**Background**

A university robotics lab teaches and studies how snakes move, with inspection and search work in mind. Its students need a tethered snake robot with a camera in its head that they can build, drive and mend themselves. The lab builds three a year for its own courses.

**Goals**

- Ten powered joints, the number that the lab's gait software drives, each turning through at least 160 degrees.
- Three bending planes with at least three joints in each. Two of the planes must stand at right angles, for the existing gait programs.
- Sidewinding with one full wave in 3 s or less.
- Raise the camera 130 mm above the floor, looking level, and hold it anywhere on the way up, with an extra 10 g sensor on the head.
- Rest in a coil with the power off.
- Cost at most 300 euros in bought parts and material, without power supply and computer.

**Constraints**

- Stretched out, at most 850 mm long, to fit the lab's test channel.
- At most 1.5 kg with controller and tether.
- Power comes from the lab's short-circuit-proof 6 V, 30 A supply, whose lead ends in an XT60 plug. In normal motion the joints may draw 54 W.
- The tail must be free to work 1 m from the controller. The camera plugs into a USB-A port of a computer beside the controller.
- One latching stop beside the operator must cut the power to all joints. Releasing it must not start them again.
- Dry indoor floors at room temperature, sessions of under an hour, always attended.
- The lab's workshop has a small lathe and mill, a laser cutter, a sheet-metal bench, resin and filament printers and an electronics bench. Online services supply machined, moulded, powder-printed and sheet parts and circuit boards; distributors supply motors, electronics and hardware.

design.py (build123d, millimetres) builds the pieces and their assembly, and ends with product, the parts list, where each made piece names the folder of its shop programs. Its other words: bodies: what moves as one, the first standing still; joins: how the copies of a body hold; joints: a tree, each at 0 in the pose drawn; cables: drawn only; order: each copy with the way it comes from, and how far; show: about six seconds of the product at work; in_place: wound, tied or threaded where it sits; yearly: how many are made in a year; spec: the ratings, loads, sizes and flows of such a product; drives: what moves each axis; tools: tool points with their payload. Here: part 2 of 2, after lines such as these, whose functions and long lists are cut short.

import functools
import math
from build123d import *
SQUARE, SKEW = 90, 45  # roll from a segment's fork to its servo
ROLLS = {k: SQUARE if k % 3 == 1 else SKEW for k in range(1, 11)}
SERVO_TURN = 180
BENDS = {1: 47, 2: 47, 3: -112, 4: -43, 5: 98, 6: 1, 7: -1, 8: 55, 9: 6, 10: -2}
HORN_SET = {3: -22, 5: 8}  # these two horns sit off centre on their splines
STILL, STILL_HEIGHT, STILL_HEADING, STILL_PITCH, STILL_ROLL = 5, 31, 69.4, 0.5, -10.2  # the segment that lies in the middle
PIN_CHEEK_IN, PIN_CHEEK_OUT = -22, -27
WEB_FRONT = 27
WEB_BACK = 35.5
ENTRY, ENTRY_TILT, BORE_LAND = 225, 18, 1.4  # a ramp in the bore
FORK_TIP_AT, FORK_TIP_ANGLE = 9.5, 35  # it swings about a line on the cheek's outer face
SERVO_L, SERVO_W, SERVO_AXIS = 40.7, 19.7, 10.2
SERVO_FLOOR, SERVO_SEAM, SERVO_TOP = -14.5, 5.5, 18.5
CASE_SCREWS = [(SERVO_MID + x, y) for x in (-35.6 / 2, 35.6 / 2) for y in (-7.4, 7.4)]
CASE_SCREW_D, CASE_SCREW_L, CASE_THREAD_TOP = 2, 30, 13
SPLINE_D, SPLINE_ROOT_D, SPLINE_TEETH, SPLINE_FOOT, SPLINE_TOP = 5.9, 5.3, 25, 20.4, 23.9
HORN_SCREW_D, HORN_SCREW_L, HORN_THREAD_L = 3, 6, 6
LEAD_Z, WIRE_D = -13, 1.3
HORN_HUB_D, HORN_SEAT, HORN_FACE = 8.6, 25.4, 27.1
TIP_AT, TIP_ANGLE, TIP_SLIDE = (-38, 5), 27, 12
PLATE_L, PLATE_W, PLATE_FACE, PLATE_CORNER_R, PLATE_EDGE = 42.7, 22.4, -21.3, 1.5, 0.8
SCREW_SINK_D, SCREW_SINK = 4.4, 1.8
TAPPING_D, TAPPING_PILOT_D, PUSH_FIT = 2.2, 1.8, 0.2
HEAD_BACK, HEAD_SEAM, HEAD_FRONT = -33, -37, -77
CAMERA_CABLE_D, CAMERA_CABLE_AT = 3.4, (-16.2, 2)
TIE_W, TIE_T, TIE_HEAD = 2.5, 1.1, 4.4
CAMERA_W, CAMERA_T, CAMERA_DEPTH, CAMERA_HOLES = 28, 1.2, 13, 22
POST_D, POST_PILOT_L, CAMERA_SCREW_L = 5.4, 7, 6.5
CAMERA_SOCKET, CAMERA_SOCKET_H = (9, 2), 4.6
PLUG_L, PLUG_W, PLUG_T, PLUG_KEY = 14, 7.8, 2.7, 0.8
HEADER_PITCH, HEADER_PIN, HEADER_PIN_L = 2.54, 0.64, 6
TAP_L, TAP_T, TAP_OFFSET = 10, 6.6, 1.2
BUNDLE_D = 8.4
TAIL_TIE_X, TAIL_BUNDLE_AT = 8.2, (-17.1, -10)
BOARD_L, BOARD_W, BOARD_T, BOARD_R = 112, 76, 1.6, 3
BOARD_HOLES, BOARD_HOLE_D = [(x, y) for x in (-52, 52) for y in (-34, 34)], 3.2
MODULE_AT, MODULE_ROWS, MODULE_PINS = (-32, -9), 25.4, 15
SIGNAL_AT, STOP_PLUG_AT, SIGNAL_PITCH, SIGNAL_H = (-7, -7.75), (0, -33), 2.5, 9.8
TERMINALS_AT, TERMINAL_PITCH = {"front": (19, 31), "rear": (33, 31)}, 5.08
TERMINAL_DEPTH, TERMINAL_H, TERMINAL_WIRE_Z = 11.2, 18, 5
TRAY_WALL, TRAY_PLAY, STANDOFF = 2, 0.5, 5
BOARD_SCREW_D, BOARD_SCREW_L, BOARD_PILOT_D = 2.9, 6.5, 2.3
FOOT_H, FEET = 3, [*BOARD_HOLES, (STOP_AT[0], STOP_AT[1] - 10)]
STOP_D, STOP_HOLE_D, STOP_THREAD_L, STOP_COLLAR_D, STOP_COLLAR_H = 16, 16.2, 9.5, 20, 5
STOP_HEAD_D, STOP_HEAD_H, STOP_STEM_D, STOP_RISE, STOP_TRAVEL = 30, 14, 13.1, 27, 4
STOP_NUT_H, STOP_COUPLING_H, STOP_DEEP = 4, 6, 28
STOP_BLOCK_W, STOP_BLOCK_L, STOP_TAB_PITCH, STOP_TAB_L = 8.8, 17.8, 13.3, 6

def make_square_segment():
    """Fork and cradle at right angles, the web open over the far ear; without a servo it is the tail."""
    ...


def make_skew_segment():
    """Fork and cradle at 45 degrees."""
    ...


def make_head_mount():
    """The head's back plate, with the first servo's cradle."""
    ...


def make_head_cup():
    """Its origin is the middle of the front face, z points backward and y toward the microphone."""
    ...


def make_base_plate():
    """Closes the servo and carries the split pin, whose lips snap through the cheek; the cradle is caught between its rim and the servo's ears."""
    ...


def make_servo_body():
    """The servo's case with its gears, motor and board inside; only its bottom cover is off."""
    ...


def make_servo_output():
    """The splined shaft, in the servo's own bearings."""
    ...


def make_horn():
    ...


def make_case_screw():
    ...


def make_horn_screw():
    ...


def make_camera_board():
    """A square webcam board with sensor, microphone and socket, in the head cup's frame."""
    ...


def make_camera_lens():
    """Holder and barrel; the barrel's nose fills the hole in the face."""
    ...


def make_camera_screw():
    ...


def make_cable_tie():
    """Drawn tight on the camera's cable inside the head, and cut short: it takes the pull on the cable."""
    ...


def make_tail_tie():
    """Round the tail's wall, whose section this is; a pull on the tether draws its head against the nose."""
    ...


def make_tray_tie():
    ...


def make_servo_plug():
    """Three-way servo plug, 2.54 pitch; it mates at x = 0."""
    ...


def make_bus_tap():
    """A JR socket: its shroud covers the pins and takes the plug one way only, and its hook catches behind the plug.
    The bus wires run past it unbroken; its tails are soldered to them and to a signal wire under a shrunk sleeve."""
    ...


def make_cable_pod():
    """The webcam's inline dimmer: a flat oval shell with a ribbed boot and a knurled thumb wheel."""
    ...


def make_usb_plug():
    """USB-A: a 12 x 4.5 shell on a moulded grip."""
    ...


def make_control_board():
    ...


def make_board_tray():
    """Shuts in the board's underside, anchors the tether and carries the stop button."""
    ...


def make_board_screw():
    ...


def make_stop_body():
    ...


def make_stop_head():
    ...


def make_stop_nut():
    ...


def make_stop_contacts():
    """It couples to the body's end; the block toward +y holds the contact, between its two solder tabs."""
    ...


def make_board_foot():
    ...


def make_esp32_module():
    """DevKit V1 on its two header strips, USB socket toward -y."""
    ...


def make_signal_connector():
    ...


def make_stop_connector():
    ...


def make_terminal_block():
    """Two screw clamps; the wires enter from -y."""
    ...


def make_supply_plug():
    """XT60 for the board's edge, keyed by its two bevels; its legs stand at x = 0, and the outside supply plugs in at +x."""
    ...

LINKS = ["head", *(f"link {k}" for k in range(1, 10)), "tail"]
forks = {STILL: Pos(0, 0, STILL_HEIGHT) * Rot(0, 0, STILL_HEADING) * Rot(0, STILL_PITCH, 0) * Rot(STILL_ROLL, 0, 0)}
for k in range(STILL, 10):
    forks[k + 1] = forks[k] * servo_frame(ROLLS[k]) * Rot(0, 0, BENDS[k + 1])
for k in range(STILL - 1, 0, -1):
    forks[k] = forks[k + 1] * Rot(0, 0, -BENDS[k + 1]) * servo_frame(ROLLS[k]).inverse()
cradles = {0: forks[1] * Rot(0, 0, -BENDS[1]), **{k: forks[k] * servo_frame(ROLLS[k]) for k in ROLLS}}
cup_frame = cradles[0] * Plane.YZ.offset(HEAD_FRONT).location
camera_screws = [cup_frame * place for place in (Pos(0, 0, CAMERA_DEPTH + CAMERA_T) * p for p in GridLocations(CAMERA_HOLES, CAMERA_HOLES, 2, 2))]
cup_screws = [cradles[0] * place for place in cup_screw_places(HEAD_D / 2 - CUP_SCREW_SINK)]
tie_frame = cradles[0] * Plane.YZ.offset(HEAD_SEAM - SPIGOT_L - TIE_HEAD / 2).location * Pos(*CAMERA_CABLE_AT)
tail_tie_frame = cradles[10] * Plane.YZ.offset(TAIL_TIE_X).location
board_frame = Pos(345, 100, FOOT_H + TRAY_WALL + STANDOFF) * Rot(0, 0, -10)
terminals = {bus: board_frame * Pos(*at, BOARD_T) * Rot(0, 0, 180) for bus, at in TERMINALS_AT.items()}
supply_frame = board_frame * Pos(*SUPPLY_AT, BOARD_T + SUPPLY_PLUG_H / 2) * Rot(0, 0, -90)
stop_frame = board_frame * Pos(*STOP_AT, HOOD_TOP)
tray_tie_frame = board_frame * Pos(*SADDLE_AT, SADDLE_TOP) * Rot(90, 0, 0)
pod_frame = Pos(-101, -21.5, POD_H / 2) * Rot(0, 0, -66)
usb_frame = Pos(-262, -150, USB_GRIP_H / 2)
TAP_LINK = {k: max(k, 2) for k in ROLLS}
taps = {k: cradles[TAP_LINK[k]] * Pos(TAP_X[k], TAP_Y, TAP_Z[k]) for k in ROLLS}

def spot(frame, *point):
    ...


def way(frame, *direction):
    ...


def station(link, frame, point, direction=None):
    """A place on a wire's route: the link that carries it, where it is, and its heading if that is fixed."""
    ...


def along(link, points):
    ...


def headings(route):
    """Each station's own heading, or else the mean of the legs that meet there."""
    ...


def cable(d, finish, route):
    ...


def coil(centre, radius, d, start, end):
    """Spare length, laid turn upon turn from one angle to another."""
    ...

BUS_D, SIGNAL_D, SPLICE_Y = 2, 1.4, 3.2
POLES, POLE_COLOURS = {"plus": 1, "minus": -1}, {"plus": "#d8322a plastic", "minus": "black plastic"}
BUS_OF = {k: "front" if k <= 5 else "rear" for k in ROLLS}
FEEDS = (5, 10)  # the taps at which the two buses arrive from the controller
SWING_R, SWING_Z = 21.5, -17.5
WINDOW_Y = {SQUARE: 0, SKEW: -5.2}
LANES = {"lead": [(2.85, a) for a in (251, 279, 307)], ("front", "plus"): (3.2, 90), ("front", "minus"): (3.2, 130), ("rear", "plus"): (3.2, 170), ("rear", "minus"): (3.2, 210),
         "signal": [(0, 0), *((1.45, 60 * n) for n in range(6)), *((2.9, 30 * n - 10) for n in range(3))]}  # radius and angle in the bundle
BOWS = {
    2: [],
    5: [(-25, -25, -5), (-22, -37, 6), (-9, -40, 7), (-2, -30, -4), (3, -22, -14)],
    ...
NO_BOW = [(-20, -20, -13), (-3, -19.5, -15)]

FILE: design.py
TETHER = [station(10, tail_tie_frame, (*TAIL_BUNDLE_AT, 0), (0, 0, 1)), *along(10, [(25, -23, -20)]), station(STILL, Location(), (325, 188, 6), (1, -0.4, -0.05)),
          *coil((432, 228), 55, BUNDLE_D, 270, 1620),  # 1.5 m from tie to tie
          station(STILL, tray_tie_frame, (0, BUNDLE_D / 2 + 3, -22)), station(STILL, tray_tie_frame, (0, BUNDLE_D / 2, 0), (0, 0, 1))]


def swing(k, start):
    """Stations on an arc about axis k, from that angle to the fork's window."""
    end = BENDS[k] - 38
    count = math.ceil((end - start) / 45)
    angles = [start + (end - start) * n / count for n in range(count + 1)] if end - start > 20 else [end] if end > start - 10 else []
    return [station(k - 1 if a < BENDS[k] / 2 - 30 else k, cradles[k - 1] * Rot(0, 0, a), (SWING_R, 0, SWING_Z)) for a in angles]


def trunk():
    """The bundle's middle line, with two directions across it at each station, listed by link and stretch."""
    route, marks = [], []
    for k in ROLLS:
        y = WINDOW_Y[ROLLS[k]]
        stretches = {"swing": swing(k, -48) if k > 2 else [],
                     "window": [station(k, forks[k], (WEB_FRONT - 1, y, SWING_Z), (1, 0, 0) if BENDS[k] < -20 else (1, 0.25, 0)),
                                station(k, forks[k], (WEB_BACK - 2, y, SWING_Z - 1))],
                     "wall": along(k, BOWS.get(k, NO_BOW)), "tether": TETHER if k == 10 else []}
        for name, stations in stretches.items():
            route += stations
            marks += [(k, name)] * len(stations)
    lines, across = {}, Vector(0, 0, 1)
    for mark, (link, point, _), heading in zip(marks, route, headings(route)):
        across = (across - heading * across.dot(heading)).normalized()
        lines.setdefault(mark, []).append((link, point, heading, across, heading.cross(across)))
    return lines


TRUNK = trunk()


def lane(place, k, *stretches):
    radius, angle = place[0], math.radians(place[1])
    return [(link, point + (u * math.cos(angle) + v * math.sin(angle)) * radius, heading)
            for name in stretches for link, point, heading, u, v in TRUNK.get((k, name), [])]


# Loose loops, as the wires lie: wire and link, then points in that cradle's frame.
HEAD_LEAD = [(-24, -18, -8), (-25, -20, -24), (-30, -19, -40), (-27, -19, -56), (-14, -25, -63), (3, -31, -54), (22, -26, -42)]
HEAD_LEAD_END = [(-35, -26, 8)]
# Service loops, long enough for each joint's whole turn: of a lead, from its servo to the fork's window, and of a bus wire, from the window to its tap.
LEAD_LOOPS = {
    (1,): [(17, 2, -16), (19, 6, -18)],
    (2, 8): [(19, -3, -16), (27, -6, -19), (35, -1, -15), (28, 3, -8), (20, 7, -14)],
    (3,): [(17, -4, -16), (16, -13, -18), (6, -17, -18), (-6, -17, -18)],
    (4,): [(16, 2, -15), (22, 5, -17), (26, 3, -18), (27, -2, -17), (18, -9, -15)],
    (5,): [(19, 4, -16), (19, 13, -18), (10, 19, -18)],
    (6, 9): [(16, -5, -17), (12, -19, -17), (16, -28, -13), (23, -24, -12), (20, -10, -15)],
    (7, 10): [(16, -4, -16), (14, -17, -17), (18, -26, -14), (24, -22, -10), (20, -7, -16)],
}
BUS_LOOPS = {
    SQUARE: [(-22, -23, -9), (-8, -25, -12), (-1, -26, 1), (-6, -26, 17), (-19, -24, 17), (-20, -21, 6)],
    SKEW: [(-19, -22, -17), (-8, -23, -16), (-1, -26, -5), (-6, -26, 11), (-19, -24, 11), (-20, -21, 0)],
}
TAP_BEND = [(16, -3, 4), (19, -4, 14), (28, -4, 14), (29, -3, 1), (23, 2, -11)]  # from each tap toward the next axis, with slack for its turn
TAIL_BEND = [(15, -7, -3), (13, -15, -13), (4, -13, -21), (7, -4, -14)]  # from the last tap to the tie
JUMPER = [(17, -1, 10), (17, -4, -4), (-2, -9, -10), (-6, -5, -3)]  # from the first tap to the second
U_TURN = [(19, -17, 5), (20, -26, 12), (10, -35, 7), (8, -31, -8), (-1, -17, -15)]  # back into the third fork's window
WALL_LOOPS = {
    ("signal 1", 3): [(-26, -24, -21), (-32, -26, -38), (-31, -27, -52), (-18, -28, -61), (-1, -30, -61), (8, -32, -53), (5, -31, -40), (1, -31, -25), (7, -19, -20)],
    ("signal 2", 3): [(-25, -26, -5), (-24, -37, 8), (-9, -41, 12), (2, -36, -2), (4, -26, -12), (7, -20, -16)],
    ("minus", 3): [(-23, -20, -14), (-11, -27, -17), (1, -29, -6), (-9, -35, 9), (-17, -24, 6)],
    ("plus", 3): [(-23, -21, -18), (-12, -25, -27), (1, -29, -22), (6, -31, -9), (2, -32, 5), (-11, -34, 11), (-21, -27, 9), (-18, -21, 0)],
    ("plus", 4): [(-25, -23, 0), (-22, -23, 21), (-12, -21, 33), (2, -18, 29), (3, -26, 18), (-14, -32, 14), (-17, -25, 7)],
    ("signal 2", 4): [(-20, -25, -14), (-4, -29, -15), (7, -24, -19), (12, -26, -29), (20, -21, -32), (23, -8, -28)],
    ("signal 3", 4): [(-20, -19, -8), (2, -19, -14), (19, -8, -24), (29, 6, -26), (34, 18, -23), (25, 29, -22), (17, 27, -22), (8, 23, -19)],
    ("signal 1", 5): [(-24, -23, -4), (-17, -30, 10), (-1, -34, 13), (8, -32, 1), (5, -24, -10), (7, -20, -15)],
    ("signal 3", 5): [(-25, -28, -6), (-20, -43, 2), (-5, -46, 3), (0, -34, -7), (3, -23, -13)],
    ("signal 5", 6): [(-27, -18, -20), (-26, -13, -41), (-12, -14, -50), (-1, -19, -35), (1, -20, -24)],
    ("signal 7", 8): [(-24, -23, -20), (-18, -24, -40), (-4, -23, -44), (5, -21, -30)],
    ("plus", 8): [(-24, -19, -16), (-25, -24, -41), (-12, -31, -39), (-19, -32, -17), (-20, -24, -4)],
    ("signal 1", 9): [(-27, -28, -10), (-38, -31, 2), (-36, -31, 17), (-22, -30, 18), (-15, -29, 4), (-6, -24, -10)],
    ("minus", 9): [(-19, -21, -28), (-10, -27, -30), (-7, -34, -21), (-25, -31, -9), (-23, -23, -3), (-15, -20, -2)],
    ("plus", 10): [(-22, -22, 2)],
    ("minus", 10): [(-22, -22, -2)],
}
TAP_LOOPS = {
    ("signal 3", 3): [(13, -18, -2), (17, -18, -11)],
    ("plus", 3): [(13, -21, 0), (18, -18, 19), (26, -9, 15), (18, -15, -12)],
    ("minus", 3): [(12, -23, -6), (10, -32, -8), (0, -33, -17), (1, -19, -20)],
    ("plus", 4): [(16, -20, 7), (28, -16, 11), (33, -10, 2), (26, -6, -12)],
    ("signal 4", 4): [(14, -19, 3), (28, -15, 0), (32, -2, -10)],
    ("minus", 4): [(12, -18, -4), (17, -16, -14)],
    ("plus", 9): [(14, -20, 4), (1, -19, 27), (11, -17, 33), (22, -19, 19), (19, -21, -2)],
}


def still_ahead(here, stations):
    """The stations from the first one on that a wire hasn't passed yet."""
    nearest = min(range(len(stations) - 1), key=lambda n: (stations[n][1] - here[1]).length)
    return stations[nearest + ((stations[nearest][1] - here[1]).dot(stations[nearest][2]) < 4):]


def leave_tap(wire, k, z, place):
    """From the back of tap k to the next window, or through the tether."""
    link = TAP_LINK[k]
    start = station(link, taps[k], (TAP_L, -TAP_OFFSET, z), (1, 0, 0))
    if link == 2:
        bend = along(2, [(x + z / 2, y, h + z / 2) for x, y, h in U_TURN])
    elif (wire, k) in TAP_LOOPS:
        bend = along(link, TAP_LOOPS[wire, k])
    else:
        bend = [station(link, taps[k], (x, y, h + z)) for x, y, h in (TAP_BEND if link < 10 else TAIL_BEND)]
    return [start, *bend, *(still_ahead(bend[-1], lane(place, link + 1, "swing", "window")) if link < 10 else lane(place, 10, "tether"))]


def run_home(wire, k, z, place, loops):
    """From tap k through every window behind it, and through the tether to the tray's tie."""
    route = leave_tap(wire, k, z, place)
    for link in range(TAP_LINK[k] + 1, 11):
        route += along(link, loops[wire, link]) if (wire, link) in loops else lane(place, link, "wall")
        route += still_ahead(route[-1], lane(place, link + 1, "swing", "window")) if link < 10 else lane(place, 10, "tether")
    return route


def servo_lead(k, strand):
    place, z = LANES["lead"][strand], (strand - 1) * WIRE_D
    loop = next(points for joints, points in LEAD_LOOPS.items() if k in joints)
    route = [station(k - 1, cradles[k - 1], (SERVO_AXIS - 1, z, LEAD_Z), (1, 0, 0)), *along(k - 1, [(x, y, h + z) for x, y, h in loop]), *lane(place, k, "window")]
    if k == 1:
        route += along(1, [(x + z, y, h) for x, y, h in HEAD_LEAD]) + along(2, [(x, y, h + z) for x, y, h in HEAD_LEAD_END])
    return [*route, station(TAP_LINK[k], taps[k], (-PLUG_L, 0, 2 * z), (1, 0, 0))]


def bus_wire(pole, k):
    """From tap k to the next one, or to its bus's terminal."""
    place, z = LANES[BUS_OF[k], pole], {"plus": 0, "minus": -HEADER_PITCH}[pole]
    splice = (0, -SPLICE_Y, z + 1)
    if k == 1:
        jumper = [station(2, taps[2], (x, y, z + h)) for x, y, h in JUMPER]
        return [station(2, taps[1], (TAP_L, -TAP_OFFSET, z), (1, 0, 0)), *jumper, station(2, taps[2], splice, (1, 0, 0))]
    if k in FEEDS:
        clamp = (-POLES[pole] * TERMINAL_PITCH / 2, 2 - TERMINAL_DEPTH / 2, TERMINAL_WIRE_Z)
        return [*run_home(pole, k, z, place, {}), station(STILL, terminals[BUS_OF[k]], clamp, (0, 1, 0))]
    loop = WALL_LOOPS.get((pole, k + 1), [(x, y, h + z) for x, y, h in BUS_LOOPS[ROLLS[k + 1]]])
    return [*leave_tap(pole, k, z, place), *along(k + 1, loop), station(k + 1, taps[k + 1], splice, (1, 0, 0))]


def signal_wire(k):
    """From tap k to its way in the board's plug."""
    x, y = SIGNAL_AT[0], SIGNAL_AT[1] + (5.5 - k) * SIGNAL_PITCH
    return [*run_home(f"signal {k}", k, HEADER_PITCH, LANES["signal"][k - 1], WALL_LOOPS), station(STILL, board_frame, (5 - k / 2, 42, 10 + k)),
            station(STILL, board_frame, (x, y + 12, 22 + k)), station(STILL, board_frame, (x, y, BOARD_T + SIGNAL_H - 1), (0, 0, -1))]


def stop_wire(side):
    """From a tab of the stop button to its plug on the board."""
    x, y = STOP_PLUG_AT[0] + side * SIGNAL_PITCH / 2, STOP_PLUG_AT[1]
    return [station(STILL, stop_frame, (side * STOP_TAB_PITCH / 2, STOP_BLOCK_W / 2 + 1, 2 - STOP_DEEP - STOP_TAB_L), (0, 1, 0)),
            station(STILL, board_frame, (x + 3 * side, y - 10.5, 13), (0, 0, 1)), station(STILL, board_frame, (x + side, y - 5, 20), (0, 1, 0)),
            station(STILL, board_frame, (x, y, BOARD_T + SIGNAL_H - 1), (0, 0, -1))]


CAMERA_ARC = {0: [(-30, 97, 166), (-43, 97, 172), (-50, 80, 176), (-51, 60, 171)], 1: [(-63, 39, 147)], 2: [(-83, 35, 125), (-108, 35, 105)],
              3: [(-126, 28, 72)], STILL: [(-124, 19, 28)]}  # it hangs loosely along the neck
camera_cable = [*(station(0, cup_frame, (x, CAMERA_SOCKET[1], CAMERA_DEPTH + CAMERA_T + 2.8), (-1, 0, 0)) for x in (CAMERA_SOCKET[0] - 2, -4.6)),
                station(0, tie_frame, (0, 0, -TIE_W / 2), (0, 0, 1)), station(0, cradles[0], (HEAD_BACK + 1, *CAMERA_CABLE_AT), (1, 0, 0)),
                station(0, cradles[0], (-14, -19, 7)),
                *(station(link, Location(), p) for link in CAMERA_ARC for p in CAMERA_ARC[link]), station(STILL, pod_frame, (-29, 0, 0), (1, 0, -0.3))]
usb_cable = [station(STILL, pod_frame, (29, 0, 0), (1, 0, 0)), *(station(STILL, Location(), p) for p in ((-90, -61, 4), (-105, -79, 2.5), (-135, -92, 2), (-200, -106, 2))),
             *coil((-255, -145), 35, CAMERA_CABLE_D, 90, 2295), station(STILL, usb_frame, (-9, 0, 0), (1, 0, 0))]  # 2 m from the head
SIGNAL_COLOURS = ["#f0b020 plastic" if k % 2 and k < 9 else "#cdc3b0 plastic" for k in ROLLS]
LEAD_COLOURS = ["#5a3018 plastic", "#c82818 plastic", "#f07818 plastic"]

if __name__ == "__main__":
    square, skew, plate = make_square_segment(), make_skew_segment(), make_base_plate()
    body, output, horn = make_servo_body(), make_servo_output(), make_horn()
    horn_screw, case_screw, camera_screw, board_screw = make_horn_screw(), make_case_screw(), make_camera_screw(), make_board_screw()
    plug, tap, terminal, foot = make_servo_plug(), make_bus_tap(), make_terminal_block(), make_board_foot()
    assembly = Compound(children=[
        *[forks[k] * square for k in ROLLS if ROLLS[k] == SQUARE],  # Square segment
        *[forks[k] * skew for k in ROLLS if ROLLS[k] == SKEW],  # Skew segment
        cradles[0] * make_head_mount(),  # Head mount-1
        cup_frame * make_head_cup(),  # Head cup-1
        cup_frame * make_camera_board(),  # Camera board-1
        cup_frame * make_camera_lens(),  # Camera lens-1
        *[place * camera_screw for place in [*camera_screws, *cup_screws]],  # Camera screw
        tie_frame * make_cable_tie(),  # Cable tie-1
        *[cradles[k - 1] * body for k in ROLLS],  # Servo body
        *[cradles[k - 1] * plate for k in ROLLS],  # Base plate
        *[cradles[k - 1] * Location((x, y, PLATE_FACE + SCREW_SINK), (180, 0, 0)) * case_screw for k in ROLLS for x, y in CASE_SCREWS],  # Case screw
        *[forks[k] * output for k in ROLLS],  # Servo output
        *[forks[k] * horn for k in ROLLS],  # Horn
        *[forks[k] * Pos(0, 0, HORN_SEAT) * horn_screw for k in ROLLS],  # Horn screw
        *[taps[k] * plug for k in ROLLS],  # Servo plug
        *[taps[k] * tap for k in ROLLS],  # Bus tap
        tail_tie_frame * make_tail_tie(),  # Tail tie-1
        pod_frame * make_cable_pod(),  # Cable pod-1
        usb_frame * make_usb_plug(),  # USB plug-1
        board_frame * make_board_tray(),  # Board tray-1
        board_frame * make_control_board(),  # Control board-1
        *[board_frame * Pos(x, y, BOARD_T) * board_screw for x, y in BOARD_HOLES],  # Board screw
        board_frame * Pos(*MODULE_AT, BOARD_T) * make_esp32_module(),  # ESP32 module-1
        board_frame * Pos(*SIGNAL_AT, BOARD_T) * make_signal_connector(),  # Signal connector-1
        board_frame * Pos(*STOP_PLUG_AT, BOARD_T) * Rot(0, 0, 90) * make_stop_connector(),  # Stop connector-1
        *[place * terminal for place in terminals.values()],  # Terminal block
        supply_frame * make_supply_plug(),  # Supply plug-1
        stop_frame * make_stop_body(),  # Stop body-1
        stop_frame * make_stop_head(),  # Stop head-1
        stop_frame * make_stop_nut(),  # Stop nut-1
        stop_frame * make_stop_contacts(),  # Stop contacts-1
        tray_tie_frame * make_tray_tie(),  # Tray tie-1
        *[board_frame * Pos(x, y, -STANDOFF - TRAY_WALL) * foot for x, y in FEET],  # Board foot
    ])

SEGMENTS = {k: f"Square segment-{k // 3 + 1}" if ROLLS[k] == SQUARE else f"Skew segment-{k - (k + 2) // 3}" for k in ROLLS}
HOLDERS = {0: "Head mount-1", **SEGMENTS}
CAMERA = ["Camera board-1", "Camera lens-1"]
ON_BOARD = ["ESP32 module-1", "Signal connector-1", "Stop connector-1", "Terminal block-1", "Terminal block-2", "Supply plug-1"]
BOARD_SCREWS = [f"Board screw-{n + 1}" for n in range(len(BOARD_HOLES))]
BOARD_FEET = [f"Board foot-{n + 1}" for n in range(len(FEET))]
CAMERA_SCREWS = [f"Camera screw-{n}" for n in range(1, 5)]
CUP_SCREWS = ["Camera screw-5", "Camera screw-6"]  # the same kind holds the cup


def case_screws(k):
    return [f"Case screw-{4 * k - n}" for n in (3, 2, 1, 0)]


def link_copies(link):
    copies = [HOLDERS[link]]
    if link == 0:
        copies += ["Head cup-1", *CAMERA, *CAMERA_SCREWS, *CUP_SCREWS, "Cable tie-1"]
    else:
        copies += [f"{name}-{link}" for name in ("Servo output", "Horn", "Horn screw")]
    if link < 10:
        copies += [f"{name}-{link + 1}" for name in ("Servo body", "Base plate")] + case_screws(link + 1)
    else:
        copies += ["Tail tie-1"]
    return copies + [f"{name}-{k}" for k in ROLLS if TAP_LINK[k] == link for name in ("Servo plug", "Bus tap")]


UNCOIL_FIRST = {2: [3, 5], 4: [3, 5], 6: [3, 5, 8]}  # these straighten first, or its whole turn would meet the coil or the controller


def joint(k):
    """Both halves of the chain hang on the middle link; a positive turn always adds to the bend."""
    on, moves, sign = (k - 1, k, 1) if k > STILL else (k, k - 1, -1)
    middle = HORN_SET.get(k, 0) - BENDS[k]
    return {"name": f"J{k}", "type": "hinge", "on": LINKS[on], "moves": LINKS[moves], "at": forks[k].position, "axis": way(forks[k], 0, 0, sign),
            "range": [middle - SERVO_TURN / 2, middle + SERVO_TURN / 2], "after": {f"J{n}": -BENDS[n] for n in UNCOIL_FIRST.get(k, [])}}


def fit_servo(k):
    """The servo goes in from above with its gear case shut: straight down, or far ear first where that lies under a roof. The plate comes from below."""
    frame = cradles[k - 1]
    down = way(frame, 0, 0, -1)
    tipped = {"turn": {"at": spot(frame, TIP_AT[0], 0, TIP_AT[1]), "axis": way(frame, 0, -1, 0), "angle": TIP_ANGLE},
              "path": [way(frame * Rot(0, -TIP_ANGLE, 0), TIP_SLIDE, 0, 0), way(frame, 20, 0, 40)]}
    return {"group": f"module {k}", "steps": [
        {"put": [HOLDERS[k - 1]]},
        {"put": [f"Servo body-{k}", f"Servo output-{k}"], **({"from": -down, "travel": 45} if ROLLS.get(k - 1) == SQUARE else tipped)},
        {"put": [f"Base plate-{k}"], "from": down, "travel": 20},
        {"put": case_screws(k), "from": down, "travel": 45}]}


def fit_fork(k):
    """With the joint bent to 45 degrees, the bore goes over the pin at a slant, and the fork springs open by 1.2 as it swings upright
    and the spline runs up its channel. The pin's lips snap through, and the horn locks the other cheek."""
    up, entry = way(forks[k], 0, 0, 1), forks[k] * Rot(0, 0, ENTRY)
    return [{"put": [f"@module {k + 1}" if k < 10 else SEGMENTS[k]],
             "turn": {"at": spot(entry, FORK_TIP_AT, 0, PIN_CHEEK_OUT), "axis": way(entry, 0, -1, 0), "angle": FORK_TIP_ANGLE}, "path": [way(entry, -20, 0, -40)]},
            {"put": [f"Horn-{k}"], "from": up, "travel": 10},
            {"put": [f"Horn screw-{k}"], "from": up, "travel": 10},
            *(step for n in ROLLS if TAP_LINK[n] == k for step in plug_in(n))]


def plug_in(k):
    return [{"group": f"plug {k}", "steps": [{"put": [f"Bus tap-{k}"]}, {"put": [f"Servo plug-{k}"], "from": way(taps[k], -1, 0, 0), "travel": 20}]},
            {"put": [f"@plug {k}"], "from": way(taps[k], 0, -1, 0), "travel": 25}]


LOOK_LEFT, LOOK_RIGHT = {1: 50, 2: -5, 3: -100}, {1: 55, 2: 80, 3: -105, 5: 90}
REARED = {1: 75, 2: 80, 3: -15, 4: -41, 5: 43, 8: 75, 9: 28}
WAVE = {1: (6, 10, 286), 2: (-3, 20, 233), 3: (19, 30, 241), 4: (-5, 13, 20), 5: (-8, 34, 157),
        6: (5, 7, 179), 7: (-2, 7, 339), 8: (-3, 31, 86), 9: (-12, 23, 47), 10: (14, 24, 201)}  # middle, amplitude, lag
WAVE_START = 225


def move(bends, seconds):
    return {"move": {f"J{k}": bends.get(k, BENDS[k]) - BENDS[k] for k in ROLLS}, "seconds": seconds}


def wave(phase):
    return {k: round(middle + amplitude * math.sin(math.radians(phase - lag)), 1) for k, (middle, amplitude, lag) in WAVE.items()}


ORANGE = "#f2661c plastic"
SERVO = "hobby servo standard 55 g, metal gears, 1 N m, 6 V (MG996R)"
WEBCAM = "USB webcam module 5 V 0.5 W with lens and microphone"
STOP = "emergency stop button 16 mm, 30 mm head, twist release, 1 NC"
TIE = {"bought": f"nylon cable tie, {TIE_W} wide", "material": "PA6", "finish": "black plastic", "grams": 0.2}
BACKWARD, UP, INTO_HOOD = way(cradles[0], 1, 0, 0), [0, 0, 1], way(stop_frame, 0, 45, 0)
product = {
    "name": "Snake robot",
    "yearly": 3,
    "pieces": {
        "Square segment": {"folder": "square_segment", "material": "PLA", "finish": ORANGE},
        "Skew segment": {"folder": "skew_segment", "material": "PLA", "finish": ORANGE},
        "Head mount": {"folder": "head_mount", "material": "PLA", "finish": ORANGE},
        "Head cup": {"folder": "head_cup", "material": "PLA", "finish": ORANGE},
        "Base plate": {"folder": "base_plate", "material": "PLA", "finish": ORANGE},
        "Board tray": {"folder": "board_tray", "material": "PLA", "finish": "#d9b92c plastic"},  # a yellow ground for the stop button
        "Control board": {"folder": "control_board", "material": "FR4", "finish": "black plastic"},
        "Servo body": {"bought": SERVO, "material": "PA6-GF30", "finish": "black plastic", "grams": 47,
                       "threads": [{"male": False, "d": CASE_SCREW_D, "pitch": 0.4, "from": [x, y, SERVO_SEAM], "to": [x, y, CASE_THREAD_TOP]} for x, y in CASE_SCREWS]},
        "Servo output": {"bought": SERVO, "material": "brass", "finish": "brass", "grams": 6,
                         "threads": [{"male": False, "d": HORN_SCREW_D, "pitch": 0.5, "from": [0, 0, SPLINE_TOP], "to": [0, 0, SPLINE_TOP - HORN_THREAD_L]}]},
        "Horn": {"bought": "cross horn, 25 teeth, 30 mm", "material": "PA6", "finish": "black plastic", "grams": 1},
        "Horn screw": {"bought": f"ISO7045 M{HORN_SCREW_D}x{HORN_SCREW_L}", "finish": "blackened steel"},  # with a locking patch on its thread
        "Case screw": {"bought": f"long case screw, pan head, {CASE_SCREW_D} x {CASE_SCREW_L}", "material": "zinc steel", "finish": "zinc steel", "grams": 0.7,
                       "threads": [{"male": True, "d": CASE_SCREW_D, "pitch": 0.4, "from": [0, 0, 0], "to": [0, 0, -CASE_SCREW_L]}]},
        "Camera board": {"bought": WEBCAM, "material": "FR4", "finish": "green plastic", "grams": 4},
        "Camera lens": {"bought": WEBCAM, "material": "PC", "finish": "black plastic", "grams": 3},
        "Camera screw": {"bought": f"TAPPING {TAPPING_D}x{CAMERA_SCREW_L}"},
        "Board screw": {"bought": f"TAPPING {BOARD_SCREW_D}x{BOARD_SCREW_L}"},
        "Cable tie": TIE,
        "Tail tie": TIE,
        "Tray tie": TIE,
        "Cable pod": {"bought": "inline dimmer switch of the webcam's cord, 5 V", "material": "ABS", "finish": "black plastic", "grams": 8},
        "USB plug": {"bought": "USB plug, USB-A, moulded on its cable, 2 A", "material": "PVC", "finish": "black plastic", "grams": 6},
        "Servo plug": {"bought": "JR plug, 3 ways, 2.54 mm, 3 A, on the servo's lead", "material": "PA6", "finish": "black plastic", "grams": 0.5},
        "Bus tap": {"bought": "JR socket with shroud and latch hook, 3 ways, 2.54 mm, 3 A, in heat-shrink sleeve", "material": "PA6", "finish": "black rubber", "grams": 0.8},
        "ESP32 module": {"bought": "ESP32 DevKit V1 module, 30 pins, 5 to 9 V 0.8 W", "material": "FR4", "finish": "black plastic", "grams": 10},
        "Signal connector": {"bought": "JST XH header and plug, 10 ways, 3 A", "material": "PA6", "finish": "white plastic", "grams": 2},
        "Stop connector": {"bought": "JST XH header and plug, 2 ways, 3 A", "material": "PA6", "finish": "white plastic", "grams": 0.5},
        "Terminal block": {"bought": "terminal block, 2 poles, pcb 5.08 mm, 4 mm2, 24 A", "material": "PA6", "finish": "green plastic", "grams": 4},
        "Supply plug": {"bought": "XT60PW DC power plug, pcb, 45 A, inlet for the 6 V 30 A supply", "material": "PA6", "finish": "#d9b92c plastic", "grams": 4},
        "Stop body": {"bought": STOP, "material": "PA6", "finish": "black plastic", "grams": 5,
                      "threads": [{"male": True, "d": STOP_D, "pitch": 1, "from": [0, 0, -STOP_THREAD_L], "to": [0, 0, -0.5]}]},
        "Stop head": {"bought": STOP, "material": "PA6", "finish": "red plastic", "grams": 6},
        "Stop nut": {"bought": STOP, "material": "PA6", "finish": "grey plastic", "grams": 1.5,
                     "threads": [{"male": False, "d": STOP_D, "pitch": 1, "from": [0, 0, -TRAY_WALL - STOP_NUT_H], "to": [0, 0, -TRAY_WALL]}]},
        "Stop contacts": {"bought": STOP, "material": "PA6", "finish": "grey plastic", "grams": 5},
        "Board foot": {"bought": f"FOOT 8x{FOOT_H}"},
    },
    "bodies": {**{LINKS[link]: link_copies(link) for link in sorted(range(11), key=lambda link: abs(link - STILL))}, "stop head": ["Stop head-1"]},
    "joins": [*([copy, "Control board-1", "solder"] for copy in ON_BOARD),
              *([foot, "Board tray-1", "glue"] for foot in BOARD_FEET),  # self-adhesive
              *([f"Servo body-{k}", HOLDERS[k - 1], "press"] for k in ROLLS), *([f"Horn-{k}", SEGMENTS[k], "press"] for k in ROLLS),  # on the crush ribs
              *([f"Base plate-{k}", SEGMENTS[k], "snap"] for k in ROLLS), *([f"Bus tap-{k}", f"Servo plug-{k}", "snap"] for k in ROLLS),
              ["Tail tie-1", SEGMENTS[10], "tie"], ["Tray tie-1", "Board tray-1", "tie"]],
    "joints": [*(joint(k) for k in sorted(ROLLS, key=lambda k: abs(k - STILL - 0.5))),
               {"name": "stop", "type": "slide", "on": LINKS[STILL], "moves": "stop head", "at": spot(stop_frame, 0, 0, STOP_RISE), "axis": [0, 0, -1], "range": [0, STOP_TRAVEL]}],
    # Peak is the servo's stall torque at 6 V. Its maker gives no steady torque: a third of stall is an estimate.
    "drives": [{"joint": f"J{k}", "by": [f"Servo body-{k}", f"Servo output-{k}"], "rated": 0.33, "peak": 1, "speed": 350, "brake": False} for k in ROLLS],
    "tools": [{"on": "Head cup-1", "at": cup_frame.position, "payload_kg": 0.01}],
    # Rails, all from an outside, short-circuit-proof 6 V 30 A supply on the XT60 plug J1, buffered by 1000 uF:
    #   servo rail, 9 A at work and 25 A at most: the 30 A relay K1, then two buses, each a red and a black wire of 1 mm2 (105 C, 11 A in the bundle) that run unbroken past five taps;
    #     front bus: 7.5 A fuse F1, terminal J2, taps 5 to 1; rear bus: 7.5 A fuse F2, terminal J4, taps 10 to 6;
    #     each takes 4.5 A at work, when tap 1 gets 5.5 V, and 10.5 A with all five stalled, which blows its fuse;
    #   logic, 0.3 A: the 0.75 A resettable fuse F3, then diode D1 and 470 uF to the ESP32 module, and the stop button on J5 to K1's coil.
    # The stop button breaks the coil, and so cuts all drives. The module senses that and holds the coil off by Q1 until it is started anew; it then wakes the servos one by one.
    # Servo k has its own driver and potentiometer and takes 2.5 A at stall from tap k by its three-wire lead; its pulses come from way k of J3 by signal wire k.
    # The camera takes 5 V, 0, by its own USB cable.
    # There are no brakes and no fans: the raised head sinks when the servos are stopped. The fuses guard the buses, not a single stalled servo.
    "cables": [*(cable(WIRE_D, colour, servo_lead(k, strand)) for k in ROLLS for strand, colour in enumerate(LEAD_COLOURS)),
               *(cable(BUS_D, POLE_COLOURS[pole], bus_wire(pole, k)) for k in ROLLS for pole in POLES),
               *(cable(SIGNAL_D, SIGNAL_COLOURS[k - 1], signal_wire(k)) for k in ROLLS),
               *(cable(SIGNAL_D, POLE_COLOURS["plus"], stop_wire(side)) for side in (-1, 1)),
               cable(CAMERA_CABLE_D, "black rubber", camera_cable), cable(CAMERA_CABLE_D, "black rubber", usb_cable)],

    # Each servo is centred before its horn goes on. The wires are threaded last, but the camera's is plugged in and tied before the cup is screwed on.
    "order": [*(fit_servo(k) for k in ROLLS),
              {"put": ["@module 1"]},
              *(step for k in ROLLS for step in fit_fork(k)),
              {"group": "camera", "steps": [{"put": ["Head cup-1"]}, {"put": CAMERA, "from": BACKWARD, "travel": 45}, {"put": CAMERA_SCREWS, "from": BACKWARD, "travel": 35}]},
              {"put": ["Cable tie-1"], "from": -BACKWARD, "travel": 10},
              {"put": ["@camera"], "from": -BACKWARD, "travel": 20},
              *({"put": [screw], "from": way(place, 0, 0, 1), "travel": 15} for screw, place in zip(CUP_SCREWS, cup_screws)),
              {"group": "board", "steps": [{"put": ["Control board-1"]}, {"put": ON_BOARD, "from": UP, "travel": 15}]},
              {"group": "controller", "steps": [{"put": ["Board tray-1"]}, {"put": BOARD_FEET, "from": [0, 0, -1], "travel": 5},
                                                {"put": ["Stop body-1", "Stop head-1"], "from": UP, "travel": 15},
                                                {"put": ["Stop nut-1"], "path": [[0, 0, -STOP_THREAD_L], INTO_HOOD]},
                                                {"put": ["Stop contacts-1"], "path": [[0, 0, -2], INTO_HOOD]},
                                                {"put": ["@board"], "from": UP, "travel": 50}, {"put": BOARD_SCREWS, "from": UP, "travel": 15},
                                                {"put": ["Tray tie-1"], "in_place": "tied"}]},
              {"put": ["@controller"], "from": UP, "travel": 100},
              {"put": ["Tail tie-1"], "in_place": "tied"},
              {"put": ["Cable pod-1", "USB plug-1"], "from": UP, "travel": 30}],
    "show": [move(LOOK_LEFT, 0.5), move(LOOK_RIGHT, 0.7), move(REARED, 0.6), move(wave(WAVE_START), 0.7),
             *({**move(wave(WAVE_START + phase), 0.3), "steady": True} for phase in range(45, 361, 45)), move(REARED, 0.7), move(BENDS, 0.7)],
    "spec": {"grams": 1100, "volts": 6, "watts": 54,
             "loads": [{"joint": f"J{k}", "newton_metres": 1} for k in (4, 5, 6)]},  # a stalled servo, in each kind of fork and cradle
}
